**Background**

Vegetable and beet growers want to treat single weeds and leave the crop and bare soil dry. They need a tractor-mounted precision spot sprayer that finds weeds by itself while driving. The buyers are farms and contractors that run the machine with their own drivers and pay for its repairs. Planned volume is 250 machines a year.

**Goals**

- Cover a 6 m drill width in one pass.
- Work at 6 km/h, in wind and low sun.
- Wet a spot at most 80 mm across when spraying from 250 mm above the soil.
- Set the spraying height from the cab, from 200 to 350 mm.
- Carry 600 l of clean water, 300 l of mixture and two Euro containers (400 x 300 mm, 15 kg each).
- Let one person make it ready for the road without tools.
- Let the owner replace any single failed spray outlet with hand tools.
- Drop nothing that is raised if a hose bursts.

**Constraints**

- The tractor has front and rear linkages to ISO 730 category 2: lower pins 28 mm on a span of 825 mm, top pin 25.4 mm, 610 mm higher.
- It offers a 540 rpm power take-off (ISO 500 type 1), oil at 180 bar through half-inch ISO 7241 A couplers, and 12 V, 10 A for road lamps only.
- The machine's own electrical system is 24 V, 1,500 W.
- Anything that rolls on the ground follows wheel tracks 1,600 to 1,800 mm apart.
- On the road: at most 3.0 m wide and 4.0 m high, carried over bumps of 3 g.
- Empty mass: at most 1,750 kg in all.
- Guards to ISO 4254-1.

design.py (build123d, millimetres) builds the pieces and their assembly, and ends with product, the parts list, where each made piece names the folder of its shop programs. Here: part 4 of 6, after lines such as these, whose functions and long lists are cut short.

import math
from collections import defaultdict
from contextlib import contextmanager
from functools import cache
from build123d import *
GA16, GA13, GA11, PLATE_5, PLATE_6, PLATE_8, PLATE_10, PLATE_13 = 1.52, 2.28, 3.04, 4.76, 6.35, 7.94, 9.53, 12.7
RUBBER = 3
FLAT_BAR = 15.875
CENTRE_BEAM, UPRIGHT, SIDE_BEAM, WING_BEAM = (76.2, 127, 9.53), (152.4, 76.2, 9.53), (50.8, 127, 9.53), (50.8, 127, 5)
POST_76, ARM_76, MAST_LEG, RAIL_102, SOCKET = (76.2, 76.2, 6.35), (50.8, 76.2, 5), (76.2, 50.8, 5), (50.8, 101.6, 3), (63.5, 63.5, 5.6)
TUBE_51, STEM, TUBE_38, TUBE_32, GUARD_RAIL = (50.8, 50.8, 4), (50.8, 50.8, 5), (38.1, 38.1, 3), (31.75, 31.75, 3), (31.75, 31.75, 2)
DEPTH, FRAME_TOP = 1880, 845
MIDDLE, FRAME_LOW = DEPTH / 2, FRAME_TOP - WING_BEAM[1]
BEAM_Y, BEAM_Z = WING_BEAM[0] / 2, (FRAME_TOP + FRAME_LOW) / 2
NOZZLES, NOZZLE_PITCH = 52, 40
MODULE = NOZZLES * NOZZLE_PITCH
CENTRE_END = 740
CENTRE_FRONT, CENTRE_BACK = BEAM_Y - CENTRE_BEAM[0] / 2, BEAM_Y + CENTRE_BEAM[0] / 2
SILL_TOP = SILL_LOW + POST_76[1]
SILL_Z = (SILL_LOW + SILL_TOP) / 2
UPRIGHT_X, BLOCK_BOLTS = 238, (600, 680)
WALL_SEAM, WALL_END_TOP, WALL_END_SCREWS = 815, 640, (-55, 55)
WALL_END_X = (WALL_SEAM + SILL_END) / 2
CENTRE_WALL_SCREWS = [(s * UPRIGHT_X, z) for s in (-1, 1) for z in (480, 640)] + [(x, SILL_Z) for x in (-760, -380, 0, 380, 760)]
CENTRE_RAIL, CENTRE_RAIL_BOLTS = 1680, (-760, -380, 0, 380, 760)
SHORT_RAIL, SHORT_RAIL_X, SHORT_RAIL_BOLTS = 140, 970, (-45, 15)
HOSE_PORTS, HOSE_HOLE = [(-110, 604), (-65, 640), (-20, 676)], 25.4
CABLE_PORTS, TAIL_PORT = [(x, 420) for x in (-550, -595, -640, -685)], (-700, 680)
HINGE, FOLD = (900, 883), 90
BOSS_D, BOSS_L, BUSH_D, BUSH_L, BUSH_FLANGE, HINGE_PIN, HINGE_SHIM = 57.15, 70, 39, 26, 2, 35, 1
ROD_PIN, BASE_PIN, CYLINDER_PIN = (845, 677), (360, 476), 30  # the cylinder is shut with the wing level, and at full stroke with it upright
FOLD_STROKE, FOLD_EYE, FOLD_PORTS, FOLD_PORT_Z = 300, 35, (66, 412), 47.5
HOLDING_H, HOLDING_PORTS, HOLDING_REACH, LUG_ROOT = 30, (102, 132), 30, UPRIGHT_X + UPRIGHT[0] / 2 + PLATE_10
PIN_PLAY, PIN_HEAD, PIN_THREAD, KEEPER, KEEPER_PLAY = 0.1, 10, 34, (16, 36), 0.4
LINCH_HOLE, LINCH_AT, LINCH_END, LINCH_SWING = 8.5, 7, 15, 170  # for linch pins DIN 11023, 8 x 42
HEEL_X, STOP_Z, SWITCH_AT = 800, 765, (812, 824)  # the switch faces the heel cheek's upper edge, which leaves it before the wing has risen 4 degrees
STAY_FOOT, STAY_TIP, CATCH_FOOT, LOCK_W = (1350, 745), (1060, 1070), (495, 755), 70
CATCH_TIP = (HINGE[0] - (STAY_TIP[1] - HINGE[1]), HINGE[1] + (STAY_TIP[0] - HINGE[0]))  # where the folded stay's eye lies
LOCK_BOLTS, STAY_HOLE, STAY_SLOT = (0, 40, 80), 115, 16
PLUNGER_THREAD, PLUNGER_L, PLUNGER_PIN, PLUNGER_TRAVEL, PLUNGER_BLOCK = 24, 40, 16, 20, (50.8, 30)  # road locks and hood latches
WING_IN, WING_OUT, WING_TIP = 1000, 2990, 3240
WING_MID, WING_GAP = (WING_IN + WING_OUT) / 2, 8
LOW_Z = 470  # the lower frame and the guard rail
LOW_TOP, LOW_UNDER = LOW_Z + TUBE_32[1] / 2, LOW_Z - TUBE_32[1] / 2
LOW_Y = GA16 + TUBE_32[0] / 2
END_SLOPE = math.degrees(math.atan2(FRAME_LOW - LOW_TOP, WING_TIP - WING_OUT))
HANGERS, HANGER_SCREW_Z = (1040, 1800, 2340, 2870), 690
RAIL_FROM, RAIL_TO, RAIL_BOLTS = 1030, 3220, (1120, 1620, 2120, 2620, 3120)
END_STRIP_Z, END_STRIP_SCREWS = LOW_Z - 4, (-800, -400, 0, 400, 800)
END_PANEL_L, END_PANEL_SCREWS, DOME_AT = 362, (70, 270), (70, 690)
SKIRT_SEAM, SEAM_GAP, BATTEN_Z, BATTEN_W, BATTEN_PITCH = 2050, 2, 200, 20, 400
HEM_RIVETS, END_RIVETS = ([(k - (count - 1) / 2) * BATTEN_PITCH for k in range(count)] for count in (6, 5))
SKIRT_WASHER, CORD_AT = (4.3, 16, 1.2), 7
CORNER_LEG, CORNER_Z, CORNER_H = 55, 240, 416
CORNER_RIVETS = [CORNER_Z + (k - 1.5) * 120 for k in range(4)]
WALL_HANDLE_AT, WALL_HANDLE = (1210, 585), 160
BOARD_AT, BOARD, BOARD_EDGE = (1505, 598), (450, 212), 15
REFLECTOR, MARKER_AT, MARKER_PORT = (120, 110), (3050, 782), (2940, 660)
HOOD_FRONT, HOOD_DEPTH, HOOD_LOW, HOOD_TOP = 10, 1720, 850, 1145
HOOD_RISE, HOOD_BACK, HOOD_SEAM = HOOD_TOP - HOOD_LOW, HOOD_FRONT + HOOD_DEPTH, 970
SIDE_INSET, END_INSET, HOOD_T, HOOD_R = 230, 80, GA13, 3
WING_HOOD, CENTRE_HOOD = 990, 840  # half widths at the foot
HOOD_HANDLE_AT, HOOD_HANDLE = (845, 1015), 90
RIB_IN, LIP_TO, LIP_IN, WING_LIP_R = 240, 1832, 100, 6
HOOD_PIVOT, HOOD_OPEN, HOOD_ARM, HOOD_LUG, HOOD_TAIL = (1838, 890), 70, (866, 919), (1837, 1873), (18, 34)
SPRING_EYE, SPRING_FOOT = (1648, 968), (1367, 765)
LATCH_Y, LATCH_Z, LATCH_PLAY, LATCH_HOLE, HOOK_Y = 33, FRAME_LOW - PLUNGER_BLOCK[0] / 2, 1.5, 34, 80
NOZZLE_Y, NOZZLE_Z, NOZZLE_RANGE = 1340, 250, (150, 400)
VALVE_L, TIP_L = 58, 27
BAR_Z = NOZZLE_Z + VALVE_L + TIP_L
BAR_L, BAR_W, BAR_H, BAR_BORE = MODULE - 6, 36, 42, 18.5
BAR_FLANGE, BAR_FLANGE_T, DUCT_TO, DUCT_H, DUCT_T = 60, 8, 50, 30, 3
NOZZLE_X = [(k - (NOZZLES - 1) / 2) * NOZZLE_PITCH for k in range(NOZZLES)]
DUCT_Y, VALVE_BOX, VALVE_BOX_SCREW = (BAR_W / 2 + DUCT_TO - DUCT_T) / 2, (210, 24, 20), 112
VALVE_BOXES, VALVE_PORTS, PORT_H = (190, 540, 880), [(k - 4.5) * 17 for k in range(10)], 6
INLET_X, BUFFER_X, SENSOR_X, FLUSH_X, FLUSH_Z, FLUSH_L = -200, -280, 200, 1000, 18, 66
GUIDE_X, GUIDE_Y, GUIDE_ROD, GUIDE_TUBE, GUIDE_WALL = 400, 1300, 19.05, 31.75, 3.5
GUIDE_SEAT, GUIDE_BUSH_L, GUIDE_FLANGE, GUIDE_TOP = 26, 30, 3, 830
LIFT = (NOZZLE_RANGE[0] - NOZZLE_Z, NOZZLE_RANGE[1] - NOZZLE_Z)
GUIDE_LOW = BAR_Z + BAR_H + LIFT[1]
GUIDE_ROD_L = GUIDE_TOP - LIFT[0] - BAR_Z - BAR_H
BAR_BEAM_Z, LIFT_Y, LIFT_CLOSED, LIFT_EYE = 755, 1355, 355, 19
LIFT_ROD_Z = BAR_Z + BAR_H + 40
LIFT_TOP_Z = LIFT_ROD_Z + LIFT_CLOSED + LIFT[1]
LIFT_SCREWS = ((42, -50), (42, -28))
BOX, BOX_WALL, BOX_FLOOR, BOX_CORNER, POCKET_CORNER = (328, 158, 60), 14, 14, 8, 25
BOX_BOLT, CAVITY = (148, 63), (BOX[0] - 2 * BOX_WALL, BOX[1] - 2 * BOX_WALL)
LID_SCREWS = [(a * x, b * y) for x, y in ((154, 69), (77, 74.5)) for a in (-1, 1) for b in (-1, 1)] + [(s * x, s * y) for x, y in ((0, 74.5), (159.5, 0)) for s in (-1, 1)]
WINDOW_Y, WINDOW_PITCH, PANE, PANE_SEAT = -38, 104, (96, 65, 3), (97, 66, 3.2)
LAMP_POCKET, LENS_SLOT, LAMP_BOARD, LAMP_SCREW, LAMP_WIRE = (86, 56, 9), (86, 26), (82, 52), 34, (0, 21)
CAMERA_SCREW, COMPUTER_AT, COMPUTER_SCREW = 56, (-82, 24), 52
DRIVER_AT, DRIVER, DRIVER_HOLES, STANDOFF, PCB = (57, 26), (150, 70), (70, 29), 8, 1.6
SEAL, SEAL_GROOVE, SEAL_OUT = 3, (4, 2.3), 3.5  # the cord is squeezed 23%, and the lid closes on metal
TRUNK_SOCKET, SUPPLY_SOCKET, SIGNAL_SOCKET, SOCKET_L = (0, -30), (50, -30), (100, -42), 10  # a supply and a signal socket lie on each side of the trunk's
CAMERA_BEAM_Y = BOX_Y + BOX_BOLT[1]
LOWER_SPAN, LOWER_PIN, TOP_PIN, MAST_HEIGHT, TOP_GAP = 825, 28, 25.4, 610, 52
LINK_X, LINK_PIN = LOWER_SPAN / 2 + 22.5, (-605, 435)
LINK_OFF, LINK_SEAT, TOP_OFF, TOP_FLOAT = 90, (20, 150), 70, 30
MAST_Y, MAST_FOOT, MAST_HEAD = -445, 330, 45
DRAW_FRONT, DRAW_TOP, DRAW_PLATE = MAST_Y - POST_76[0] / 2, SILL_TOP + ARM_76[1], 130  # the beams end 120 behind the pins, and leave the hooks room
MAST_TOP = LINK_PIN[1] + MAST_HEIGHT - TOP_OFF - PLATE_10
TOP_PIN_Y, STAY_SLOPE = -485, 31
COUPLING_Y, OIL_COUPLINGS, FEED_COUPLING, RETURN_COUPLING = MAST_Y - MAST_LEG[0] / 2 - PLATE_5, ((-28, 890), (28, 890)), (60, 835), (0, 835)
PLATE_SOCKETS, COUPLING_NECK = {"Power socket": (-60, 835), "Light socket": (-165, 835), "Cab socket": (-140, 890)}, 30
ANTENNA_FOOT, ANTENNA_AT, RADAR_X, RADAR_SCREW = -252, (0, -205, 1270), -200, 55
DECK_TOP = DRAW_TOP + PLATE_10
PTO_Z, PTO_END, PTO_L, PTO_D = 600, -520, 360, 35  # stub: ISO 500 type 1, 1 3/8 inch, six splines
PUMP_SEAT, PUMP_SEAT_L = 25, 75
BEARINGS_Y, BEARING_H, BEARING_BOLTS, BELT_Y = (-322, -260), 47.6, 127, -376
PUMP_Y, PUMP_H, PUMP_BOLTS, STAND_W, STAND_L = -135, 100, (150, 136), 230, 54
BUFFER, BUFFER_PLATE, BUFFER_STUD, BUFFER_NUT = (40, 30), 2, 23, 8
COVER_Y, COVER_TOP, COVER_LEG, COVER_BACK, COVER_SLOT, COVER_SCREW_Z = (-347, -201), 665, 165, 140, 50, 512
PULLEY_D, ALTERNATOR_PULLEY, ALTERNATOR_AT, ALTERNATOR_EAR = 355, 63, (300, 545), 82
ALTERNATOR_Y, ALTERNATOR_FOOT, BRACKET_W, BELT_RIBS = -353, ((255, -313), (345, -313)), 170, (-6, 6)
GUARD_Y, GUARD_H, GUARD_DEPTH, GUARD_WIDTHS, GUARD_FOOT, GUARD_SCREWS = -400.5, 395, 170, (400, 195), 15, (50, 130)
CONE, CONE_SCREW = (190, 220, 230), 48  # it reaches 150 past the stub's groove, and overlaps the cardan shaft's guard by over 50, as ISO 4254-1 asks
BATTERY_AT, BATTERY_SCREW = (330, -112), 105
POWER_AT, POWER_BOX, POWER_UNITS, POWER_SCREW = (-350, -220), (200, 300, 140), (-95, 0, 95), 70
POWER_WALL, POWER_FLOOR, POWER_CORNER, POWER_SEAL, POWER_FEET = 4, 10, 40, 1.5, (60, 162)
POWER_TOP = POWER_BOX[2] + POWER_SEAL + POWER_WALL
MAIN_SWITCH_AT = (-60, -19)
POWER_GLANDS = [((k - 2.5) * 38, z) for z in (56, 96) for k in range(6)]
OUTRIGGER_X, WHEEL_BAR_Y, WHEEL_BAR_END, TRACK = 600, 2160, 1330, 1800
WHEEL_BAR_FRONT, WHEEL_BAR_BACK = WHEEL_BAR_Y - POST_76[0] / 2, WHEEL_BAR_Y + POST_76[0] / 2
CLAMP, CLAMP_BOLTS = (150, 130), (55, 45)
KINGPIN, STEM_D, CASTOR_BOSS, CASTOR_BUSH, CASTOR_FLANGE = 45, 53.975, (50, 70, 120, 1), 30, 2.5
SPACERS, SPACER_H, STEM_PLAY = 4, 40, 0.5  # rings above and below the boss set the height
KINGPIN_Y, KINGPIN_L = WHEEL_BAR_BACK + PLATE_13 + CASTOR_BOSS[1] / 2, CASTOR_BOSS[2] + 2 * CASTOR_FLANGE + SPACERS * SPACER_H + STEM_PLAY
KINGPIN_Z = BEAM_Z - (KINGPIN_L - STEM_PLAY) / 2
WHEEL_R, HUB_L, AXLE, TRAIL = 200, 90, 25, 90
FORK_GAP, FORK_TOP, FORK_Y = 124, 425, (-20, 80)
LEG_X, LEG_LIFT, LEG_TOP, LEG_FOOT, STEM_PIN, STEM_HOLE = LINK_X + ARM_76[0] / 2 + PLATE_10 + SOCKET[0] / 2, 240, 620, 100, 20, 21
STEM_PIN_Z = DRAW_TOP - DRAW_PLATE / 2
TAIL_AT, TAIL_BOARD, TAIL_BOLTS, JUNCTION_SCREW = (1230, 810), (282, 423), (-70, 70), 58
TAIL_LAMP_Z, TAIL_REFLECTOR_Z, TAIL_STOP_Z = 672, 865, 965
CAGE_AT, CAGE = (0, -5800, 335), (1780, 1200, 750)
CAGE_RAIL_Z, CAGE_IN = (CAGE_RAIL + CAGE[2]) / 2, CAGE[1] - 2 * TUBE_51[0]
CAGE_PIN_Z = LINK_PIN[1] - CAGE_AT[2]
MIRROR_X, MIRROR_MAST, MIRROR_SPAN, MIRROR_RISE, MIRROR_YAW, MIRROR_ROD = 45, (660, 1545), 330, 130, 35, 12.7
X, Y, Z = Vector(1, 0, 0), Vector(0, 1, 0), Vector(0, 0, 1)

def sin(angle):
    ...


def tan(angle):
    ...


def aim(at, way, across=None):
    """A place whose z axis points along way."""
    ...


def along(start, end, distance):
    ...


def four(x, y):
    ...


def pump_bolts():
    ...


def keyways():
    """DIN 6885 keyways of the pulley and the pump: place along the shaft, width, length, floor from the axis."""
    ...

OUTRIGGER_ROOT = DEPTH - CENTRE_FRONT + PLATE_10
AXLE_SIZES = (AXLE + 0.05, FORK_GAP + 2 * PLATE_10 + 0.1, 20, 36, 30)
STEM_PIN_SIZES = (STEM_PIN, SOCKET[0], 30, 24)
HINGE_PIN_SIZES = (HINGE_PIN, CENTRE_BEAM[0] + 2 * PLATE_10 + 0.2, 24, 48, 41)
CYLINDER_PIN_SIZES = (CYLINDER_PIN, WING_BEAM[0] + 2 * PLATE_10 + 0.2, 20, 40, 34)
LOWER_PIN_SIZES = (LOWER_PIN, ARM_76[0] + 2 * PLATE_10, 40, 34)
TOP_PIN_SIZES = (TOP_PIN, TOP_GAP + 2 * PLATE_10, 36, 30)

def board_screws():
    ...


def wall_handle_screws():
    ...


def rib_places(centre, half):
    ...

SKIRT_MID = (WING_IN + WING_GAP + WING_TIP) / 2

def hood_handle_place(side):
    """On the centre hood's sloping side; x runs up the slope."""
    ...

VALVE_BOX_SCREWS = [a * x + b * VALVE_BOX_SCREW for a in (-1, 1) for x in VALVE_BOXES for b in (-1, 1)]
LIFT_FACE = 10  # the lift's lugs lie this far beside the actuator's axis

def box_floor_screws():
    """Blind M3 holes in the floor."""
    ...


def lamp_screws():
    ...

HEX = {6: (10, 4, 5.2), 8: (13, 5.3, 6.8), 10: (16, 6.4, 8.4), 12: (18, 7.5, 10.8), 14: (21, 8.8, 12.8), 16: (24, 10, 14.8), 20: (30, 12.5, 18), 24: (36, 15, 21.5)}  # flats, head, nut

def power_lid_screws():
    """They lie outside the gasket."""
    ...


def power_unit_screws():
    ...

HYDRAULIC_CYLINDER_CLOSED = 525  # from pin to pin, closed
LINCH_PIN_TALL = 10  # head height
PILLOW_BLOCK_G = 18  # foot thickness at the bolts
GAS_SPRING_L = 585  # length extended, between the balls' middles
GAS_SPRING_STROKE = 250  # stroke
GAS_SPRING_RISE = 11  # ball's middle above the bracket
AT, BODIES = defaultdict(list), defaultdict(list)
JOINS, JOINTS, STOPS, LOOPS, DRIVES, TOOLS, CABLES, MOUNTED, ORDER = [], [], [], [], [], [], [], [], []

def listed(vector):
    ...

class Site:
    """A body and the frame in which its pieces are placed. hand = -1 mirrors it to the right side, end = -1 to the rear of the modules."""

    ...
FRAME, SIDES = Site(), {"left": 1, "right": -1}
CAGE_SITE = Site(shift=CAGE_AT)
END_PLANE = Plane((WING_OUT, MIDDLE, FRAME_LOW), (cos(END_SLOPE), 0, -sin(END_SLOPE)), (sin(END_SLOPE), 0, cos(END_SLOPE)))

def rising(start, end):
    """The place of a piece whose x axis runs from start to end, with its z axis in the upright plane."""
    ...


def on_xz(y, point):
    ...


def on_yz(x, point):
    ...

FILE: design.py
def weld_module_beams(site, kind, centre, bar, half, sides, ends):
    """The camera beam, the bar beam with the guides, and the lugs of the lift, gas springs and hood."""
    site.put(f"{kind} camera beam", (centre, CAMERA_BEAM_Y, FRAME_TOP - TUBE_51[1] / 2), weld=sides)
    beam = site.put(f"{kind} bar beam", (centre, GUIDE_Y, BAR_BEAM_Z), Z, 150, weld=sides)
    site.put("Guide tube", [(bar + s * GUIDE_X, GUIDE_Y, GUIDE_LOW + GUIDE_FLANGE) for s in (-1, 1)], Z, 350, weld=beam)
    site.put("Lift post", (bar + site.hand * (LIFT_FACE + PLATE_8 / 2), 0, 0), flip="x", weld=beam)
    site.put("Spring lug", [(x, 0, 0) for x in rib_places(centre, half)], Z, 120, "x", weld=beam)
    site.put("Hood lug", [(centre + s * (half - RIB_IN + PLATE_6 / 2 + 1.2 + PLATE_10 / 2), 0, 0) for s in (-1, 1)], flip="x", weld=ends[-1])


def weld_latch_blocks(site, centre, half, beam):
    site.put("Latch block", [aim((x, LATCH_Y, LATCH_Z), Y, X) for x in rib_places(centre, half)], -Z, weld=beam)


def weld_keeper(site, sizes, head, way, toward, plate):
    site.put("Pin keeper", aim(head, way, toward) * Pos(sizes[-1] / 2 + KEEPER_PLAY, 0, 0), -way, 20, weld=plate)


# Where each pin's head bears, the way of its shank, and the side of its keeper
HINGE_HEAD = (on_xz(CENTRE_FRONT - PLATE_10, HINGE), Y, -Z)
BASE_HEAD, ROD_HEAD = (on_xz(-PLATE_10, BASE_PIN), Y, -X), (on_xz(-PLATE_10, ROD_PIN), Y, Z)
AXLE_HEAD = (Vector(TRACK / 2 - FORK_GAP / 2 - PLATE_10, KINGPIN_Y + TRAIL, WHEEL_R), X, Z)
LOWER_HEAD, STEM_HEAD = (on_yz(LINK_X + ARM_76[0] / 2 + PLATE_10, LINK_PIN), -X, -Z), (Vector(LEG_X, MAST_Y - SOCKET[1] / 2, STEM_PIN_Z), Y, -Z)
CAGE_LOWER_HEAD = (Vector(LINK_X + ARM_76[0] / 2 + PLATE_10, CAGE[1] / 2 + LINK_OFF, CAGE_PIN_Z), -X, -Z)
TOP_HEAD, CAGE_TOP_HEAD = ((Vector(-TOP_GAP / 2 - PLATE_10, y, z + MAST_HEIGHT), X, -Z) for y, z in ((TOP_PIN_Y, LINK_PIN[1]), (CAGE[1] / 2 + TOP_OFF, CAGE_PIN_Z)))


def weld_centre_frame():
    """MIG welds. The two cross beams and the cylinders' forks are welded and drilled first; the frame is welded in a jig whose mandrels hold the hinges in line."""
    beams, sills, inner, outer, uprights, sides = {}, {}, {}, {}, {}, {}
    for end in (1, -1):
        site = FRAME.but(end=end)
        if end < 0:
            sides = {h: FRAME.but(hand=h).put("Centre side beam", (CENTRE_END - BEAM_Y, MIDDLE, BEAM_Z), Y, 100, weld=inner[1, h]) for h in (1, -1)}
        with site.group(f"{'front' if end > 0 else 'rear'} cross beam", -Y, 100):
            beams[end] = site.put("Centre beam", (0, BEAM_Y, BEAM_Z))
            for h in (1, -1):
                corner = site.but(hand=h)
                corner.put("Beam cap", (CENTRE_END + FLAT_BAR / 2, BEAM_Y, BEAM_Z), -Y, 120, weld=beams[end])
                inner[end, h] = corner.put("Inner cheek", (0, CENTRE_BACK + PLATE_10 / 2, 0), Y, weld=[beams[end]] + ([sides[h]] if sides else []))
                outer[end, h] = corner.put("Outer cheek", (0, CENTRE_FRONT - PLATE_10 / 2, 0), -Y, weld=beams[end])
                weld_keeper(corner, HINGE_PIN_SIZES, *HINGE_HEAD, outer[end, h])
            if end > 0:
                weld_latch_blocks(site, 0, CENTRE_HOOD, beams[end])
        for h in (1, -1):
            uprights[end, h] = site.but(hand=h).put("Upright", (UPRIGHT_X, BEAM_Y, SILL_TOP), -Y, 120, "x", weld=beams[end])
        sills[end] = site.put("Sill", (0, BEAM_Y, SILL_Z), -Y, 120, "x", weld=[uprights[end, h] for h in (1, -1)])
    weld_module_beams(FRAME, "Centre", 0, 0, CENTRE_HOOD, list(sides.values()), beams)
    arms = [FRAME.but(hand=h).put("Outrigger", (OUTRIGGER_X, (OUTRIGGER_ROOT + WHEEL_BAR_FRONT) / 2, BEAM_Z), Y, weld=outer[-1, h]) for h in (1, -1)]
    wheel_bar = FRAME.put("Wheel bar", (0, WHEEL_BAR_Y, BEAM_Z), Y, weld=arms)

    draws, plates = [], []
    for name, h in SIDES.items():
        site = FRAME.but(hand=h)
        with site.group(f"{name} cylinder fork", X, 80):
            seat = site.put("Lug seat", (LUG_ROOT, BEAM_Y, BASE_PIN[1]), weld=uprights[1, h])
            lugs = site.put("Cylinder lug", [on_xz(BEAM_Y + s * (BEAM_Y + PLATE_10 / 2), BASE_PIN) for s in (-1, 1)], X, weld=seat)
            weld_keeper(site, CYLINDER_PIN_SIZES, *BASE_HEAD, lugs[0])
        draws.append(site.put("Draw beam", (LINK_X, (DRAW_FRONT + CENTRE_BACK) / 2, SILL_TOP + ARM_76[1] / 2), -Y, 120, weld=sills[1]))
        plates.append(site.put("Draw plate", [(LINK_X + s * (ARM_76[0] + PLATE_10) / 2, 0, 0) for s in (-1, 1)], -Y, 620, "x", weld=[draws[-1], sills[1]]))
        weld_keeper(site, LOWER_PIN_SIZES, *LOWER_HEAD, plates[-1][1])
        weld_keeper(site, STEM_PIN_SIZES, *STEM_HEAD, site.put("Stem socket", (LEG_X, MAST_Y, STEM_PIN_Z), X, weld=plates[-1][1]))
    cross = FRAME.put("Draw cross tube", (0, MAST_Y, SILL_TOP + POST_76[1] / 2), Z, 200, weld=[pair[0] for pair in plates])
    deck = FRAME.put("Deck", (0, 0, DRAW_TOP), [Z * 20, -Y * 60, Z * 80], weld=[*draws, cross])
    stands = FRAME.put("Bearing stand", [(0, y, DECK_TOP) for y in BEARINGS_Y], weld=deck)
    FRAME.put("Belt shield", (0, BEARINGS_Y[0] - (STAND_L + GA11) / 2, DECK_TOP), weld=[deck, stands[0]])
    FRAME.put("Pump stand", (0, PUMP_Y, DECK_TOP), weld=deck)
    legs = [FRAME.but(hand=h).put("Mast leg", rising((MAST_FOOT, MAST_Y, DRAW_TOP), (MAST_HEAD, MAST_Y, MAST_TOP)), weld=cross) for h in (1, -1)]
    stay = FRAME.put("Mast stay", rising((0, CENTRE_FRONT, BEAM_Z), (0, CENTRE_FRONT - (MAST_TOP - BEAM_Z) / tan(STAY_SLOPE), MAST_TOP)), Z, 150, weld=beams[1])
    cap = FRAME.put("Mast cap", (0, 0, MAST_TOP), weld=[*legs, stay])
    FRAME.put("Mast plate", [(s * (TOP_GAP + PLATE_10) / 2, TOP_PIN_Y, LINK_PIN[1] + MAST_HEIGHT) for s in (-1, 1)], weld=cap)
    FRAME.put("Antenna bracket", (0, 0, 0), weld=cap)
    FRAME.put("Coupling plate", (0, COUPLING_Y + PLATE_5 / 2, 0), -Y, weld=legs)
    return draws, sills, wheel_bar


def fit_plugs(site, piece, tube, places):
    for at, out, across in places:
        site.put(piece, aim(at, out, across), out, 40, press=tube)


def fit_pivot(site, piece, sizes, head, way, toward):
    """A headed pin, with a flat toward its keeper, and its washer and lock nut."""
    site.put(piece, aim(head, way, toward), -way, sizes[1] + PIN_THREAD + 10)
    site.fasten(f"Lock nut M{sizes[2]}", [head + way * sizes[1]], way, sizes[2], 45)


def fit_hitch_pin(site, piece, sizes, head, way, toward):
    """A pin that comes out without tools. Its linch pin goes in from above, and the sprung ring is swung shut over the point."""
    d, grip = sizes[:2]
    pin = site.put(piece, aim(head, way, toward), -way, grip + LINCH_AT + LINCH_END + 10)
    seat = aim(head + way * (grip + LINCH_AT) + Z * (d - PIN_PLAY) / 2, Z, way.cross(Z))
    hinge, ring = seat.position + Z * LINCH_PIN_TALL / 2, site.but(body=f"linch ring {len(AT['Linch pin']) + 1}")
    swing = {"at": listed(site.point(hinge)), "axis": listed(site.way(way).cross(Z)), "angle": LINCH_SWING}
    pair = [site.put("Linch pin", seat, Z, 60, "x"), ring.put("Linch ring", seat, flip="x", step={"turn": swing, **site.motion(Z, 60)})]
    ring.joint(ring.body, "hinge", site.body, hinge, way.cross(Z), (0, LINCH_SWING), holds_by=pair)
    return pin


def fit_hitch_pins(site, top_site, lower, top):
    """The hooks of the tractor's lower links carry the unit, and its top link holds it upright."""
    MOUNTED.extend(fit_hitch_pin(site.but(hand=hand), "Lower link pin", LOWER_PIN_SIZES, *lower) for hand in SIDES.values())
    return fit_hitch_pin(top_site, "Top link pin", TOP_PIN_SIZES, *top)


def fit_rear_hitch():
    link = FRAME.but(body="top link pin")
    pin = fit_hitch_pins(FRAME, link, LOWER_HEAD, TOP_HEAD)
    link.joint("top link", "turn-slide", "frame", (0, TOP_PIN_Y, LINK_PIN[1] + MAST_HEIGHT), Y, about=listed(X), range={"slide": [-TOP_FLOAT, TOP_FLOAT], "turn": [-45, 45]},
               holds_by="load")  # the ground's rise and fall moves the pin, which is free to turn
    STOPS.extend({"joint": "top link.slide", "at": s * TOP_FLOAT, "between": [pin, "Mast plate-1"]} for s in (-1, 1))
    for name, hand in SIDES.items():
        site = FRAME.but(hand=hand)
        with site.group(f"{name} parking leg", -Z, LEG_TOP - LEG_LIFT):  # MIG weld
            leg = site.put("Parking leg", (LEG_X, MAST_Y, LEG_LIFT + PLATE_10), weld=site.put("Parking foot", (LEG_X, MAST_Y, LEG_LIFT)))
        fit_plugs(site, "Stem plug", leg, [((LEG_X, MAST_Y, LEG_TOP), Z, X)])
        fit_hitch_pin(site, "Stem pin", STEM_PIN_SIZES, *STEM_HEAD)


def fit_castor(name, site):
    fork, wheel = site.but(body=f"{name} castor"), site.but(body=f"{name} wheel")
    axis, centre = Vector(TRACK / 2, KINGPIN_Y, 0), Vector(TRACK / 2, KINGPIN_Y + TRAIL, WHEEL_R)
    _, d, length, _ = CASTOR_BOSS
    with site.group(f"{name} castor bracket", Y, 60):  # MIG weld; the boss is bored afterwards
        plate = site.put("Clamp plate", (axis.X, WHEEL_BAR_BACK + PLATE_13 / 2, BEAM_Z))
        boss = site.put("Castor boss", aim(axis + Z * (BEAM_Z - length / 2), Z, Y), Y, weld=plate)
        for s in (-1, 1):
            site.put("Castor bush", aim(axis + Z * (BEAM_Z + s * length / 2), Z * s), Z * s, 40, press=boss)
        site.put("Grease nipple", aim(axis + (0, d / 2, BEAM_Z), Y), Y, 20)
    site.put("Clamp plate", (axis.X, WHEEL_BAR_FRONT - PLATE_13 / 2, BEAM_Z), -Y, 40)
    for piece, y, s in (("Bolt M12x120", WHEEL_BAR_FRONT - PLATE_13, -1), ("Lock nut M12", WHEEL_BAR_BACK + PLATE_13, 1)):
        site.fasten(piece, [(axis.X + x, y, BEAM_Z + z) for x, z in four(*CLAMP_BOLTS)], Y * s, 12 if s > 0 else None)
    over = BEAM_Z + length / 2 + CASTOR_FLANGE
    with fork.group(f"{name} castor fork", -Z, KINGPIN_L):  # MIG welds
        crown = fork.put("Fork crown", axis + Z * FORK_TOP, flip="x")
        fork.put("Wheel stem", axis + Z * FORK_TOP, weld=crown)
        legs = fork.put("Fork leg", [centre + X * s * (FORK_GAP + PLATE_10) / 2 for s in (-1, 1)], -Z, flip="x", weld=crown)
        weld_keeper(fork, AXLE_SIZES, *AXLE_HEAD, legs[0])
        for k in range(SPACERS // 2):
            fork.put("Height spacer", axis + Z * (KINGPIN_Z + k * SPACER_H), Z, KINGPIN_L)
    for k in range(SPACERS // 2):
        fork.put("Height spacer", axis + Z * (over + k * SPACER_H), Z, 100)
    fork.put("Stem washer", axis + Z * (KINGPIN_Z + KINGPIN_L), Z, 20)
    fork.fasten("Bolt M20x35", [axis + Z * (KINGPIN_Z + KINGPIN_L + 4)], Z)
    hub = aim(centre - X * HUB_L / 2, X, Z)
    wheel.put("Wheel rim", hub, Y, 300)
    for body, piece in ((wheel, "Wheel tyre"), (wheel, "Wheel tube"), (fork, "Wheel bearings")):
        body.put(piece, hub, step="same")
    fork.put("Axle spacer", [aim(centre + X * s * HUB_L / 2, X * s) for s in (-1, 1)], Y, 260)
    fit_pivot(fork, "Wheel axle", AXLE_SIZES, *AXLE_HEAD)
    fork.joint(f"{name} castor", "hinge", "frame", axis + Z * BEAM_Z, Z * site.hand)
    wheel.joint(f"{name} wheel", "hinge", fork.body, centre, X)


def fit_tail(wheel_bar):
    """The boards stay upright when the wings fold. Their stop buttons are reached from behind, clear of the linkage and of the wings' swing."""
    fit_plugs(FRAME, "Sill plug", wheel_bar, [((s * WHEEL_BAR_END, WHEEL_BAR_Y, BEAM_Z), X * s, Y) for s in (-1, 1)])
    top, face = BEAM_Z + POST_76[1] / 2, WHEEL_BAR_BACK + GA11
    FRAME.put("Junction box", (0, WHEEL_BAR_Y, top))
    FRAME.fasten("Screw M6x12", [(s * JUNCTION_SCREW, WHEEL_BAR_Y, top + 4) for s in (-1, 1)], Z)
    for name, hand in SIDES.items():
        site = FRAME.but(hand=hand)
        board = site.put("Tail board", (TAIL_AT[0], face - GA11 / 2, 0), Y, 40)
        site.fasten("Bolt M8x16", [(TAIL_AT[0] + x, face, BEAM_Z) for x in TAIL_BOLTS], Y, 8)
        for piece, z in (("Tail lamp", TAIL_LAMP_Z), ("Stop button", TAIL_STOP_Z)):
            site.mount(piece, [(TAIL_AT[0], face, z)], Y, GA11)
        site.put("Tail reflector", aim((TAIL_AT[0], face, TAIL_REFLECTOR_Z), Y), Y, 20, glue=board)
        fit_castor(name, site)


def fit_drive():
    """The tractor's power take-off turns the spray pump directly, and the alternator by a belt that comes off over the stub."""
    pto, rotor = Site("pto shaft"), Site("alternator rotor")
    axis = lambda y, way=Y: aim((0, y, PTO_Z), way, Z if way != Y else -X)
    shaft_at = axis(PTO_END)

    def fit_bearing(y, turn, come):
        seat = Pos(0, y, PTO_Z - BEARING_H) * Rot(0, 0, turn)
        FRAME.put("Pillow block", seat, come)
        FRAME.put("Bearing outer ring", seat, step="same")
        pto.put("Bearing inner ring", seat, step="same")
        FRAME.fasten("Bolt M14x50", [(s * BEARING_BOLTS / 2, y, PTO_Z - BEARING_H + PILLOW_BLOCK_G) for s in (-1, 1)], Z, 14, path=[Z * 130, X * 330])
        FRAME.fasten("Lock nut M14", [(s * BEARING_BOLTS / 2, y, PTO_Z - BEARING_H - PLATE_8) for s in (-1, 1)], -Z, path=[-Z * 26, Y * (PUMP_Y - y), Z * 150, X * 330])

    fit_bearing(BEARINGS_Y[1], 180, [X * 350])
    fit_bearing(BEARINGS_Y[0], 0, [X * 350])
    pulley = pto.put("Drive pulley", axis(BELT_Y), X, 330)
    with FRAME.group("input shaft", -Y, 420):
        shaft = pto.put("PTO shaft", shaft_at)
        for piece, (z, width, length, floor) in zip(("Pulley key", "Pump key"), keyways()):
            pto.put(piece, shaft_at * aim((0, floor, z), Y, Z), Z, 30, press=shaft)
    pto.put("Set screw", aim((-PTO_D / 2 - 7.99, BELT_Y - 13, PTO_Z), -X), [-X * 30, -Y * 150])
    foot = PTO_Z - PUMP_H
    for x, y in pump_bolts():  # the shaft centres the pump; rubber mounts take its weight and torque, and give way to the stands' error
        seat = (x, PUMP_Y + y, foot - BUFFER[1])
        FRAME.put("Mount stud", seat, Z, 30)
        for piece in ("Mount rubber", "Mount nut"):
            FRAME.put(piece, seat, step="same")
    FRAME.put("Spray pump", (0, PUMP_Y, PTO_Z), [Y * 58, Z * 40, -Y * 22, X * 330])
    pto.put("Pump shaft", aim((0, PUMP_Y - 80, PTO_Z), Y, -X), step="same")
    pto.put("Set screw", aim((-PUMP_SEAT / 2 - 7.99, PUMP_Y - 70, PTO_Z), -X), -X, 20)
    FRAME.fasten("Bolt M8x16", [(x, PUMP_Y + y, foot + 10) for x, y in pump_bolts()], Z)
    FRAME.fasten("Lock nut M8", [(x, PUMP_Y + y, foot - BUFFER[1] - PLATE_8) for x, y in pump_bolts()], -Z, 8, 20)
    FRAME.put("Shaft cover", (0, 0, 0), Z, 170)
    for s in (-1, 1):
        FRAME.fasten("Screw M6x10", [(s * (STAND_W / 2 + GA16), y, COVER_SCREW_Z) for y in BEARINGS_Y], X * s)

    face = on_xz(ALTERNATOR_Y, ALTERNATOR_AT)
    FRAME.put("Alternator bracket", face, X, 200)
    FRAME.fasten("Bolt M8x16", [(x, y, DECK_TOP + PLATE_6) for x, y in ALTERNATOR_FOOT], Z, 8)
    FRAME.put("Alternator", aim(face, -Y, X), Y, 60)
    driven = rotor.put("Alternator rotor", aim(on_xz(BELT_Y, ALTERNATOR_AT), -Y), step="same")
    FRAME.fasten("Bolt M10x35", [face + Y * 14 + Z * s * ALTERNATOR_EAR for s in (-1, 1)], Y, 10, 170)
    FRAME.fasten("Lock nut M10", [face - Y * PLATE_6 + Z * s * ALTERNATOR_EAR for s in (-1, 1)], -Y, travel=20)
    belt = FRAME.put("V-belt", aim((0, BELT_Y, PTO_Z), Y, on_xz(0, ALTERNATOR_AT) - Z * PTO_Z), step={"in_place": "wound"})  # endless: laid on with the alternator slid in
    pto.joint("pto", "hinge", "frame", (0, PTO_END, PTO_Z), Y)  # the tractor drives it at 540 rpm, by a cardan shaft that is left out
    rotor.joint("alternator", "hinge", "frame", face, Y)

    for piece, h, width in (("Left guard", 1, GUARD_WIDTHS[0]), ("Right guard", -1, GUARD_WIDTHS[1])):
        FRAME.put(piece, (0, GUARD_Y, DECK_TOP), [X * h * 110, Z * 420])
        FRAME.fasten("Screw M6x10", [(h * (width + GUARD_FOOT), GUARD_Y + s, DECK_TOP + GA16) for s in GUARD_SCREWS], Z)
    FRAME.put("PTO cone", aim((0, GUARD_Y - GA16, PTO_Z), -Y, X), -Y, 150)
    FRAME.fasten("Tapping screw 4.2x9.5", [(x, GUARD_Y - GA16 - 3, PTO_Z + z) for x, z in four(CONE_SCREW, CONE_SCREW)], -Y, travel=CONE[2])
    return {"follows": "alternator", "drive": "pto", "between": [driven, pulley], "belt": belt}


def fit_services():
    """Battery, power box, valve blocks and the couplings to the tractor and the tank cage."""
    FRAME.put("Battery", (*BATTERY_AT, DECK_TOP), X, 200)
    FRAME.fasten("Screw M6x12", [(BATTERY_AT[0] + s * BATTERY_SCREW, BATTERY_AT[1], DECK_TOP + 4) for s in (-1, 1)], Z)
    box = Site(shift=(*POWER_AT, DECK_TOP))
    box.put("Power box", (0, 0, 0), [Z * 10, -X * 250])
    box.fasten("Screw M6x12", [(x, y, POWER_WALL) for x, y in four(*POWER_FEET)], Z)
    box.glands([(-POWER_BOX[0] / 2, y, z) for y, z in POWER_GLANDS], -X, thick=POWER_WALL)
    for piece, y in zip(("Router", "Contactor", "Fuse block"), POWER_UNITS):
        box.put(piece, (0, y, POWER_FLOOR), Z, 200)
    box.fasten("Cap screw M5x10", [(x, y, POWER_FLOOR + 4) for x, y in power_unit_screws()], Z)
    with box.group("power lid", Z, 100):
        box.put("Power lid", (0, 0, POWER_TOP - POWER_WALL))
        box.put("Power seal", (0, 0, POWER_TOP - POWER_WALL), step="same")
        box.mount("Main switch", [(*MAIN_SWITCH_AT, POWER_TOP)], Z, POWER_WALL)
    box.fasten("Cap screw M5x14", [(x, y, POWER_TOP) for x, y in power_lid_screws()], Z)
    for piece, h in (("Hydraulic block", 1), ("Spray regulator", -1)):
        FRAME.put(piece, aim((h * UPRIGHT_X, CENTRE_FRONT, sum(BLOCK_BOLTS) / 2), -Y, X), -Y, 40)
        FRAME.fasten("Cap screw M6x50", [(h * UPRIGHT_X, CENTRE_FRONT - 40, z) for z in BLOCK_BOLTS], -Y)
    for piece, places in (("Oil coupling", OIL_COUPLINGS), ("Hose coupling", [FEED_COUPLING]), *((name, [at]) for name, at in PLATE_SOCKETS.items())):
        FRAME.mount(piece, [on_xz(COUPLING_Y, p) for p in places], -Y, PLATE_5)
    FRAME.put("Return coupling", aim(on_xz(COUPLING_Y, RETURN_COUPLING), -Y), -Y, 60)
    FRAME.put("Wide nut", aim(on_xz(COUPLING_Y + PLATE_5, RETURN_COUPLING), Y), Y, 80)
    FRAME.put("Inlet reducer", aim(on_xz(COUPLING_Y + COUPLING_NECK - 15, FEED_COUPLING), Y), Y, 80)
    FRAME.mount("Antenna", [ANTENNA_AT], Z, PLATE_6)
    radar = Vector(RADAR_X, DRAW_FRONT, SILL_TOP + POST_76[1] / 2)
    FRAME.put("Speed radar", aim(radar, -Y, X), -Y, 40)
    FRAME.fasten("Screw M6x12", [radar + (s * RADAR_SCREW, -4, 0) for s in (-1, 1)], -Y)


def weld_wing(wing):
    """MIG welds. Each knuckle is welded and bored first, and then welded on in a jig whose mandrel holds the two in line; the rivet nuts are set after coating."""
    beams, lows, hangers, bosses, cheeks = {}, {}, {}, [], {}
    with wing.group(f"{wing.body} front beam"):  # its latch blocks are tapped before it joins the frame
        beams[1] = wing.put("Wing beam", (WING_IN, BEAM_Y, BEAM_Z), flip="z")
        weld_latch_blocks(wing, WING_MID, WING_HOOD, beams[1])
    outer = wing.put("Wing end beam", (WING_OUT - BEAM_Y, MIDDLE, BEAM_Z), X, weld=beams[1])
    beams[-1] = wing.but(end=-1).put("Wing beam", (WING_IN, BEAM_Y, BEAM_Z), -Y, flip="z", weld=outer)
    for end, place, cheek in ((1, "front", "Lever cheek"), (-1, "rear", "Heel cheek")):
        site = wing.but(end=end)
        with site.group(f"{wing.body} {place} knuckle", Z, 300):
            pair = site.put(cheek, [(0, BEAM_Y + s * (BEAM_Y + PLATE_10 / 2), 0) for s in (-1, 1)], weld=beams[end])
            bosses.append(site.put("Hinge boss", aim(on_xz(BEAM_Y - BOSS_L / 2, HINGE), Y, Z), -Y, 100, weld=pair))
            if end > 0:
                weld_keeper(site, CYLINDER_PIN_SIZES, *ROD_HEAD, pair[0])
            else:
                heel = site.put("Heel plate", (HEEL_X + FLAT_BAR / 2, BEAM_Y, STOP_Z + 4), -X, weld=pair)
        cheeks[end] = pair[1]
    root = wing.put("Wing root beam", (WING_IN + BEAM_Y, MIDDLE, BEAM_Z), Z, 150, weld=cheeks.values())
    weld_module_beams(wing, "Wing", WING_MID, MODULE, WING_HOOD, [root, outer], beams)
    for end in (1, -1):
        site = wing.but(end=end)
        hangers[end] = site.put("Hanger", [(x, LOW_Y, LOW_TOP) for x in HANGERS], -Y, flip="x", weld=beams[end])
        lows[end] = site.put("Low tube", (WING_IN + WING_GAP, LOW_Y, LOW_Z), -Y, flip="z", weld=hangers[end])
    low_end = wing.put("Low end tube", (WING_TIP - TUBE_32[0] / 2, MIDDLE, LOW_Z), X, weld=lows.values())
    back = TUBE_32[1] / 2 / sin(END_SLOPE)
    struts = {y: wing.put("End strut", rising((WING_TIP - back, y, LOW_TOP), (WING_OUT - back, y, FRAME_LOW)), X, weld=[outer, low])
              for y, low in ((LOW_Y, lows[1]), (MIDDLE, low_end), (DEPTH - LOW_Y, lows[-1]))}
    wing.put("Marker bracket", on_xz(DEPTH, MARKER_AT), Y, flip="z", weld=beams[-1])
    for end in (1, -1):
        site = wing.but(end=end)
        site.rivet_nuts(lows[end], [(x, GA16, LOW_Z) for x in RAIL_BOLTS], -Y)
        for x, hanger in zip(HANGERS, hangers[end]):
            site.rivet_nuts(hanger, [(x, GA16, HANGER_SCREW_Z)], -Y)
    wing.rivet_nuts(low_end, [(WING_TIP, MIDDLE + y, END_STRIP_Z) for y in END_STRIP_SCREWS], X)
    for y, strut in struts.items():
        wing.rivet_nuts(strut, [END_PLANE.from_local_coords((s, y - MIDDLE)) for s in END_PANEL_SCREWS], END_PLANE.z_dir)
    return beams, lows, bosses, heel


def under_cylinder(s, z):
    """A point of the left cylinder: s along it from its base pin, and z below its axis."""
    base = on_xz(BEAM_Y, BASE_PIN)
    way = (on_xz(BEAM_Y, ROD_PIN) - base).normalized()
    return base + way * s + Y.cross(way) * z


def fit_plunger(name, site, seat, locked, **more):
    """A sprung pin in a block that looks forward. Its knob is pulled and turned to rest."""
    bolt, face = site.but(body=f"{name} bolt"), aim(seat, -Y, X)
    pair = [site.put("Plunger body", face, -Y, 130), bolt.put("Plunger bolt", face * Pos(0, 0, 0 if locked else PLUNGER_TRAVEL), step="same")]
    bolt.joint(name, "slide", site.body, seat, -Y if locked else Y, (0, PLUNGER_TRAVEL), holds_by=pair, **more)


def fit_wing(side, hand):
    frame, wing = FRAME.but(hand=hand), Site(f"{side} wing", hand)
    body, rod = wing.but(body=f"{side} cylinder"), wing.but(body=f"{side} rod")
    base, eye = on_xz(BEAM_Y, BASE_PIN), on_xz(BEAM_Y, ROD_PIN)
    way = (eye - base).normalized()
    tilt = Plane((0, 0, 0), way, Y.cross(way)).location
    spacers = lambda at: [aim(at + Y * s * (FOLD_EYE / 2 + 0.2), Y * s) for s in (-1, 1)]
    rear = frame.but(end=-1)
    rear.fasten("Nut M16", [(CENTRE_END + FLAT_BAR, BEAM_Y, STOP_Z)], X)
    stop, = rear.fasten("Bolt M16x60", [(HEEL_X - HEX[16][1], BEAM_Y, STOP_Z)], X)  # the shut cylinder carries the open wing's front; this is set to carry its rear
    with body.group(f"{side} cylinder", way, 120):  # no hose lies between the cylinder and the valve that holds the wing
        barrel_name = body.put("Fold cylinder", Pos(base) * tilt)
        rod_name = rod.put("Fold rod", Pos(eye - way * HYDRAULIC_CYLINDER_CLOSED) * tilt, step="same")
        body.put("Holding valve", Pos(base) * tilt, Y.cross(way), 20)
        body.put("Banjo bolt", [aim(under_cylinder(s, FOLD_PORT_Z + HOLDING_H), Y.cross(way)) for s in FOLD_PORTS], Y.cross(way), 50)
    frame.put("Eye spacer", spacers(base), [way.cross(Y) * 30, Z * 70])
    fit_pivot(frame, "Cylinder pin", CYLINDER_PIN_SIZES, *BASE_HEAD)
    with wing.group(f"{side} wing frame", X, 400):
        beams, lows, bosses, heel = weld_wing(wing)
        for end, boss in zip((1, -1), bosses):
            site = wing.but(end=end)
            for s in (-1, 1):  # the front hinge locates the wing; the rear one floats 3 mm each way
                site.put("Hinge bush" if end > 0 else "Floating bush", aim(on_xz(BEAM_Y + s * BOSS_L / 2, HINGE), Y * s), Y * s, 40, press=boss)
            site.put("Grease nipple", on_xz(BEAM_Y, HINGE) + Z * (BOSS_D - 0.15) / 2, Z, 20)
            fit_plugs(site, "Beam plug", beams[end], [((WING_IN, BEAM_Y, BEAM_Z), -X, Y)])
            fit_plugs(site, "Low plug", lows[end], [((WING_IN + WING_GAP, LOW_Y, LOW_Z), -X, Y)])
    # The fork is 2.2 wider than the bushed boss; shims of 0.5, 1 or 1.5 are picked to leave 0.2 to 0.7 of play
    frame.put("Hinge shim", [aim(on_xz(BEAM_Y + s * (CENTRE_BEAM[0] / 2 - HINGE_SHIM), HINGE), Y * s) for s in (-1, 1)], Z, 70)
    for end in (1, -1):
        fit_pivot(frame.but(end=end), "Hinge pin", HINGE_PIN_SIZES, *HINGE_HEAD)
    wing.put("Eye spacer", spacers(eye), -Z, 80)
    fit_pivot(wing, "Cylinder pin", CYLINDER_PIN_SIZES, *ROD_HEAD)
    rear.put("Wing switch", aim(on_xz(CENTRE_BACK - 1, SWITCH_AT), Y), Y, 40)

    # The stay's eye meets the catch when the wing is up, and the plunger locks them for the road
    def lock_bar_at(face, foot, tip):
        run = (on_xz(0, tip) - on_xz(0, foot)).normalized()
        return Plane(on_xz(face + PLATE_10 / 2, foot), run, run.cross(Y)).location

    stay, catch = (-2 * PLATE_10, STAY_FOOT, STAY_TIP), (CENTRE_FRONT - 2 * PLATE_10, CATCH_FOOT, CATCH_TIP)
    wing.put("Lock stay", lock_bar_at(*stay), -Y, 40)
    with frame.group(f"{side} catch", -Y, 60):  # MIG weld
        bar = frame.put("Lock catch", lock_bar_at(*catch))
        frame.put("Lock block", aim(on_xz(catch[0], CATCH_TIP), -Y, lock_bar_at(*catch).x_axis.direction), -Y, weld=bar)
    rack = PLATE_5 if hand > 0 else 0
    if rack:
        frame.put("Hose rack", (0, catch[0] - PLATE_5 / 2, 0), -Y, 40)
    for site, (face, foot, tip), over in ((wing, stay, 0), (frame, catch, rack)):
        site.fasten("Bolt M8x25" if over else "Bolt M8x20", [on_xz(face - over, along(foot, tip, s)) for s in LOCK_BOLTS], -Y, 8)
    fit_plunger(f"{side} road lock", frame, on_xz(catch[0] - PLUNGER_BLOCK[1], CATCH_TIP), False, after={f"{side} fold": FOLD})

    wing.joint(f"{side} fold", "hinge", "frame", on_xz(BEAM_Y, HINGE), -Y, (0, FOLD))
    STOPS.append({"joint": f"{side} fold", "at": 0, "between": [heel, stop]})
    body.joint(f"{side} cylinder swing", "hinge", "frame", base, -Y, (-4, 4))
    rod.joint(f"{side} cylinder stroke", "slide", body.body, eye, way, (0, FOLD_STROKE))
    rod.pin(wing.body, eye, Y)
    # 63 mm bore on a lever of 138 to 213 mm: rated at 120 bar, peak at the 150 of the block's relief; the holding valve is the brake
    DRIVES.append({"joint": f"{side} fold", "by": [barrel_name, rod_name], "rated": 5000, "peak": 6300, "speed": 8, "brake": True})
    return wing, beams

def fit_spray_bar(name, site):
    """site is the module's frame, with x = 0 at the middle of its nozzles."""
    bar = site.but(body=f"{name} bar")
    own = bar.but(shift=site.shift + (0, NOZZLE_Y, BAR_Z))
    tubes = [f"Guide tube-{k + 1}" for k, at in enumerate(AT["Guide tube"]) if abs(at.position.X - site.shift.X) < GUIDE_X + 1]
    tubes.sort(key=lambda tube: AT["Guide tube"][int(tube.partition("-")[2]) - 1].position.X)
    low, high = ([site.put("Guide bush", aim((s * GUIDE_X, GUIDE_Y, z), way), -way, 50, snap=tube) for s, tube in zip((-1, 1), tubes)]
                 for z, way in ((GUIDE_LOW + GUIDE_FLANGE, Z), (GUIDE_TOP - GUIDE_FLANGE, -Z)))
    with bar.group(f"{name} spray bar", -Z, 150):
        profile = own.put("Spray bar", (0, 0, 0))
        for s in (-1, 1):
            own.put("Bar plug", aim((s * BAR_L / 2, 0, BAR_H / 2), X * s), X * s, 20)
        own.put("Solenoid valve", [(x, 0, 0) for x in NOZZLE_X], -Z, 20)
        tips = own.put("Nozzle tip", [(x, 0, -VALVE_L) for x in NOZZLE_X], -Z, 20)
        own.put("Valve box", [(s * x, DUCT_Y, DUCT_T) for s in (-1, 1) for x in VALVE_BOXES], Z, 40)
        own.fasten("Tapping screw 4.2x9.5", [(x, DUCT_Y, DUCT_T + 4) for x in VALVE_BOX_SCREWS], Z)
        own.put("Flush valve", [aim((s * FLUSH_X, -BAR_W / 2, FLUSH_Z), -Y, X) for s in (-1, 1)], -Y, 60)
        own.put("Lift bracket", (0, 0, BAR_H))
        own.fasten("Cap screw M6x16", [(x, y, BAR_H + PLATE_6) for x, y in LIFT_SCREWS], Z)
    foot = [Vector(s * GUIDE_X, GUIDE_Y, BAR_Z + BAR_H) for s in (-1, 1)]
    bar.put("Guide rod", foot, Z, GUIDE_ROD_L)
    bar.fasten("Cap screw M10x25", [p - Z * BAR_FLANGE_T for p in foot], -Z)
    stops = bar.put("Stop washer", [p + Z * GUIDE_ROD_L for p in foot], Z, 20)
    bar.fasten("Cap screw M10x20", [p + Z * (GUIDE_ROD_L + 2.5) for p in foot], Z)
    case, ram = site.but(body=f"{name} actuator"), site.but(body=f"{name} actuator rod")
    housing = case.put("Lift actuator", (0, LIFT_Y, LIFT_TOP_Z), -X, 60)
    rod = ram.put("Lift rod", (0, LIFT_Y, LIFT_ROD_Z), step="same")
    for body, z, lug in ((site, LIFT_TOP_Z, PLATE_8), (bar, LIFT_ROD_Z, PLATE_6)):
        body.put("Lift screw", aim((LIFT_FACE, LIFT_Y, z), -X), -X, 45)
        body.fasten("Thin nut M8", [(LIFT_FACE + lug, LIFT_Y, z)], X)
    for piece, places in (("Main valve", [INLET_X]), ("Pressure buffer", [BUFFER_X]), ("Pressure sensor", [SENSOR_X])):
        own.put(piece, [(x, 0, BAR_H) for x in places], [Z * 20, Y * 90])
    joint = f"{name} bar lift"
    bar.joint(joint, "slide", site.body, (0, GUIDE_Y, BAR_Z), Z, LIFT)
    case.joint(f"{name} actuator swing", "hinge", site.body, (0, LIFT_Y, LIFT_TOP_Z), X, (-1, 1))
    ram.joint(f"{name} actuator stroke", "slide", case.body, (0, LIFT_Y, LIFT_ROD_Z), Z, LIFT)
    ram.pin(bar.body, (0, LIFT_Y, LIFT_ROD_Z), X)
    STOPS.extend([{"joint": joint, "at": LIFT[0], "between": [stops[0], high[0]]}, {"joint": joint, "at": LIFT[1], "between": [profile, low[0]]}])
    DRIVES.append({"joint": joint, "by": [housing, rod], "rated": 750, "peak": 750, "speed": 25, "brake": True})  # self-locking screw
    TOOLS.append({"on": tips[NOZZLES // 2], "at": listed(bar.point((NOZZLE_PITCH / 2, NOZZLE_Y, NOZZLE_Z))), "payload_kg": 1})  # the liquid in the bar


def fit_vision_box(name, site, supplies, signals):
    """site has its origin under the box. supplies and signals are the sides whose sockets take a plug; the others are capped."""
    lid = BOX[2] + PLATE_5
    with site.group(name, Z, 100):
        housing = site.put("Vision housing", (0, 0, 0))
        site.put("Lamp board", [Pos(s * WINDOW_PITCH, WINDOW_Y, LAMP_POCKET[2]) * Rot(0, 180, 0) for s in (-1, 1)], -Z, 20)
        site.fasten("Pan screw M3x6", [(x, y, LAMP_POCKET[2] - PCB) for x, y in lamp_screws()], -Z)
        site.put("Pane", [(k * WINDOW_PITCH, WINDOW_Y, PANE_SEAT[2] - PANE[2] - 0.1) for k in (-1, 0, 1)], -Z, 20, glue=housing)
        site.put("Camera", (0, WINDOW_Y, BOX_FLOOR))
        site.put("Computer", (*COMPUTER_AT, BOX_FLOOR))
        site.fasten("Cap screw M3x8", [(x, y, BOX_FLOOR + 3) for x, y in box_floor_screws()[4:]], Z)
        site.put("Standoff", [(x, y, BOX_FLOOR) for x, y in box_floor_screws()[:4]])
        site.put("Driver board", (*DRIVER_AT, BOX_FLOOR + STANDOFF))
        site.fasten("Pan screw M3x6", [(x, y, BOX_FLOOR + STANDOFF + PCB) for x, y in box_floor_screws()[:4]], Z)
        site.put("Lid seal", (0, 0, BOX[2] - SEAL_GROOVE[1] / 2), Z, 20)
    site.fasten("Cap screw M6x16", [(s * BOX_BOLT[0], BOX_BOLT[1], -TUBE_51[2]) for s in (-1, 1)], -Z, travel=80)
    with site.group(f"{name} lid", Z, 40):
        site.put("Vision lid", (0, 0, BOX[2]))
        for kind, (x, y), sides, nut in (("Box", SUPPLY_SOCKET, (-1, 1), "Cable gland nut"), ("Signal", SIGNAL_SOCKET, (-1, 1), "Cable gland nut"), ("Trunk", TRUNK_SOCKET, (0,), "Wide nut")):
            site.put(f"{kind} socket", [(s * x, y, lid) for s in sides], Z, 20)
            site.put(nut, [aim((s * x, y, BOX[2]), -Z) for s in sides], -Z, 20)
    site.fasten("Cap screw M4x12", [(x, y, lid) for x, y in LID_SCREWS], Z)
    site.put("Trunk plug", (*TRUNK_SOCKET, lid), Z, 30)
    for kind, (x, y), used in (("Box", SUPPLY_SOCKET, supplies), ("Signal", SIGNAL_SOCKET, signals)):
        for s in (-1, 1):
            site.put(f"{kind} {'plug' if s in used else 'cap'}", (s * x, y, lid), Z, 30)


def fit_hood(name, site, kind, half, beam):
    """site has x = 0 at the middle of the hood."""
    hood = site.but(body=f"{name} hood")
    ribs_x = rib_places(0, half)
    with hood.group(f"{name} hood", [-Y * 14, Z * 320]):  # TIG welds
        rear = hood.put(f"{kind} hood rear", Pos(0, HOOD_SEAM, HOOD_TOP) * Rot(0, 0, 180))
        ribs = hood.put("Hood rib", [(x, 0, 0) for x in ribs_x], -Y, 1100, weld=rear)
        hood.put(f"{kind} hood front", (0, HOOD_SEAM, HOOD_TOP), -Y, 1000, weld=[rear, *ribs])
        for s, x, rib in zip((-1, 1), ribs_x, ribs):
            hood.put("Hood web", (x, 0, 0), Y, 100, weld=[rear, rib])
        for s, x, rib in zip((-1, 1), ribs_x, ribs):
            hood.put("Hood bush", aim(on_yz(x + s * PLATE_6 / 2, HOOD_PIVOT), X * s), X * s, 20, press=rib)
        for place in map(hood_handle_place, (-1, 1) if kind == "Centre" else ()):
            hood.put("Hood handle", place.location, place.z_dir, 20)
            hood.fasten("Screw M6x12", [place.from_local_coords((s * HOOD_HANDLE / 2, 0, -HOOD_T)) for s in (-1, 1)], -place.z_dir)
    latches, springs = {}, []
    for k, (s, x, rib) in enumerate(zip((-1, 1), ribs_x, ribs), 1):
        site.put("Hood pivot screw", aim(on_yz(x + s * (PLATE_6 / 2 + 1.2), HOOD_PIVOT), -X * s), -X * s, 40)
        site.fasten("Thin nut M10", [on_yz(x + s * (PLATE_6 / 2 + 1.2 + PLATE_10), HOOD_PIVOT)], X * s)
        inward = -X * s
        top, foot = (on_yz(x - s * PLATE_6 / 2, p) for p in (SPRING_EYE, SPRING_FOOT))
        way = (foot - top).normalized()
        tube, rod = site.but(body=f"{name} spring tube {k}"), site.but(body=f"{name} spring rod {k}")
        upper, lower = aim(top, inward, way), aim(foot - way * GAS_SPRING_L, inward, way)
        springs.append([tube.put("Gas spring tube", upper, [inward * 40, Vector(0, 45, -90), -Z * 800]), rod.put("Gas spring rod", lower, step="same")])
        hood.put("Gas spring tube stud", upper, step="same")
        site.put("Gas spring rod stud", lower, step="same")
        for body, seat, away in ((hood, top, -Z), (site, foot, Y)):
            body.put("Nut M6", aim(seat - inward * PLATE_6, -inward), [-inward * 12, away * 130])
        out, ball = GAS_SPRING_L - (foot - top).length, inward * GAS_SPRING_RISE
        rod.joint(f"{name} spring swing {k}", "hinge", site.body, foot + ball, X, (-15, 6))  # both ends are ball joints that swing in one plane
        tube.joint(f"{name} spring stroke {k}", "slide", rod.body, top + ball, -way, (round(out - GAS_SPRING_STROKE, 1), round(out, 1)))
        tube.pin(hood.body, top + ball, X)

        fit_plunger(f"{name} latch {k}", site, (x, LATCH_Y, LATCH_Z), True)  # its pin lies over the rib's hook
        latches[f"{name} latch {k}"] = PLUNGER_TRAVEL
    hood.joint(f"{name} hood", "hinge", site.body, on_yz(0, HOOD_PIVOT), -X, (0, HOOD_OPEN), after=latches, holds_by=springs[0])
    STOPS.extend({"joint": f"{name} hood", "at": angle, "between": [ribs[0], other]} for angle, other in zip((0, HOOD_OPEN), beam))


def fit_rail(site, piece, centre, length, screw, bolts, y, z):
    rail = site.put(piece, (centre, y - GUARD_RAIL[0] / 2, z), -Y, 40, "z")
    site.fasten(screw, [(x, y - GUARD_RAIL[2], z) for x in bolts], -Y, travel=55)
    fit_plugs(site, "Rail plug", rail, [((centre + s * length / 2, y - GUARD_RAIL[0] / 2, z), X * s, Y) for s in (-1, 1)])


def clad_centre():
    for end, piece in ((1, "Centre front wall"), (-1, "Centre rear wall")):
        site = FRAME.but(end=end)
        site.put(piece, (0, CENTRE_BACK + GA16 / 2, 0), [Y * 60, -Z * 200])
        site.fasten("Screw M6x10", [on_xz(CENTRE_BACK + GA16, p) for p in CENTRE_WALL_SCREWS], Y)
        if end > 0:
            site.glands([on_xz(CENTRE_BACK, p) for p in HOSE_PORTS], -Y, "Hose gland", [-Y * 100, -X * 60, Z * 500])
        site.glands([on_xz(CENTRE_BACK, p) for p in (CABLE_PORTS if end > 0 else [TAIL_PORT])], -Y)
        site.put("Centre skirt", (0, CENTRE_FRONT - RUBBER / 2, 0), -Y, 20)
        fit_rail(site, "Centre rail", 0, CENTRE_RAIL, "Screw M6x12", CENTRE_RAIL_BOLTS, CENTRE_FRONT - RUBBER, SILL_Z)
        for hand in (1, -1):
            corner = site.but(hand=hand)
            fit_rail(corner, "Short rail", SHORT_RAIL_X, SHORT_RAIL, "Screw M6x12", [SHORT_RAIL_X + x for x in SHORT_RAIL_BOLTS], CENTRE_FRONT - RUBBER, SILL_Z)
            corner.put("Wall end", (WALL_END_X, CENTRE_BACK + GA16 / 2, 0), Y, 40, "x")
            corner.fasten("Screw M6x10", [(WALL_END_X + x, CENTRE_BACK + GA16, SILL_Z) for x in WALL_END_SCREWS], Y)
    for hand in (1, -1):
        site = FRAME.but(hand=hand)
        site.put("Gap cover", (CENTRE_END - BEAM_Y, MIDDLE, FRAME_TOP))
        site.fasten("Screw M6x10", [(CENTRE_END - BEAM_Y, MIDDLE + y, FRAME_TOP + GA16) for y in END_STRIP_SCREWS], Z)


def fit_battens(site, piece, place, points, out):
    """The rubber is pinched between two battens; points are on its inner face. The second rivet from each end also holds a lacing button."""
    for way, offset in ((out, RUBBER + GA11 / 2), (-out, -GA11 / 2)):
        site.put(piece, Pos(out * offset) * place, way, 20)
    laced = [points[1], points[-2]]
    buttons = [p - out * GA11 for p in laced]
    site.put("Lacing button", [aim(p, -out) for p in buttons], -out, 20)
    for rivet, places in (("Rivet 4x9.1", [p for p in points if p not in laced]), ("Rivet 4x10.3", laced)):
        site.fasten(rivet, [p + out * (RUBBER + GA11) for p in places], out)
    # For the road the bars are raised, and the skirts are folded in under them and held by these shock cords, hooked across to the next batten: the machine is then 2800 wide
    run = (buttons[1] - buttons[0]).normalized() * 6.5
    lay(6, HOSE, (site, buttons[0] - out * CORD_AT + run, buttons[1] - out * CORD_AT - run))


def clad_wing(side, wing, beams):
    tip = WING_TIP + RUBBER
    for end, piece in ((1, "Wing front wall"), (-1, "Wing rear wall")):
        site = wing.but(end=end)
        site.put(piece, (0, GA16 / 2, 0), -Z, 300)
        if end < 0:
            site.glands([on_xz(0, MARKER_PORT)], -Y)
        site.fasten("Screw M6x16", [(x, 0, HANGER_SCREW_Z) for x in HANGERS], -Y)
        for sheet in ("Inner skirt", "Wing skirt"):
            site.put(sheet, (0, -RUBBER / 2, 0), [-Y * 8, X * 60, -Y * 60])
        fit_rail(site, "Wing rail", (RAIL_FROM + RAIL_TO) / 2, RAIL_TO - RAIL_FROM, "Screw M6x20", RAIL_BOLTS, -RUBBER, LOW_Z)
        fit_battens(site, "Hem batten", Pos(SKIRT_MID, 0, BATTEN_Z), [Vector(SKIRT_MID + s, 0, BATTEN_Z) for s in HEM_RIVETS], -Y)
    across = lambda x, z: Pos(x, MIDDLE, z) * Rot(0, 0, 90)
    wing.put("End skirt", across(WING_TIP + RUBBER / 2, 0), X, 40)
    wing.put("End strip", across(tip + GA11 / 2, END_STRIP_Z), X, 40)
    wing.fasten("Screw M6x20", [(tip + GA11, MIDDLE + y, END_STRIP_Z) for y in END_STRIP_SCREWS], X)
    fit_battens(wing, "End batten", across(WING_TIP, BATTEN_Z), [Vector(WING_TIP, MIDDLE + s, BATTEN_Z) for s in END_RIVETS], X)
    for end in (1, -1):
        site = wing.but(end=end)
        site.put("Skirt corner", (tip, -RUBBER, CORNER_Z), X - Y, 60, "z")
        for x, y, out in ((WING_TIP - CORNER_LEG / 2, 0, -Y), (WING_TIP, CORNER_LEG / 2, X)):
            points = [Vector(x, y, z) for z in CORNER_RIVETS]
            site.put("Skirt washer", [aim(p, -out) for p in points], -out, 12)
            site.put("Skirt washer", [aim(p + out * 2 * RUBBER, out) for p in points], out, 20)
            site.fasten("Rivet 4x8.4", [p + out * (2 * RUBBER + SKIRT_WASHER[2]) for p in points], out)
    wing.put("Wall handle", aim(on_xz(0, WALL_HANDLE_AT), -Y, Z), -Y, 20)
    wing.fasten("Screw M6x12", [on_xz(GA16, p) for p in wall_handle_screws()], Y, path=[Y * 100, Z * 450])
    wing.put("Warning board", on_xz(-GA16 / 2, BOARD_AT), -Y, 40)
    for piece, s in (("Screw M6x12", -1), ("Lock nut M6", 1)):
        wing.fasten(piece, [(BOARD_AT[0] + u, s * GA16, BOARD_AT[1] + v) for u, v in board_screws()], Y * s)
    wing.put("Reflector", aim((WING_OUT - REFLECTOR[0] / 2 - 6, 0, BEAM_Z), -Y, X), -Y, 20, glue=beams[1])
    slope = END_PLANE
    wing.put("End panel", slope.offset(HOOD_T / 2).location, X, 60, "z")
    wing.fasten("Screw M6x16", [slope.from_local_coords((s, y * (MIDDLE - LOW_Y), HOOD_T)) for s in END_PANEL_SCREWS for y in (-1, 0, 1)], slope.z_dir)
    wing.mount("Status lamp", [slope.from_local_coords((*DOME_AT, HOOD_T))], slope.z_dir, HOOD_T, slope.x_dir)
    wing.mount("Marker lamp", [on_xz(DEPTH, MARKER_AT)], -Y, PLATE_5)


def fit_handle(name, site, piece, valve, place):
    """A quarter turn; the ball's seats hold it where it is set."""
    lever = site.but(body=f"{name} handle")
    handle = lever.put(piece, place, Plane(place).z_dir, 30)
    lever.joint(name, "hinge", site.body, place.position, Plane(place).z_dir, (0, 90), holds_by=[valve, handle])


def fit_valve(name, site, kind, at, out, thick, handle, shut, come):
    """A ball valve from behind the sheet whose outer face holds the point. It is open when its handle lies along its bore."""
    place = aim(Vector(at) - out * thick, out, handle)
    valve = site.put(f"{kind} valve", place * Rot(0, 0, 90 * shut), come)
    site.put("Panel nut", aim(at, out), out, 40)
    fit_handle(name, site, f"{kind} valve handle", valve, place)


MIRROR_ARM = Vector(MIRROR_X, (TUBE_38[1] - CAGE_IN) / 2 + PLATE_5, MIRROR_MAST[1] + PLATE_5 + MIRROR_ROD / 2)
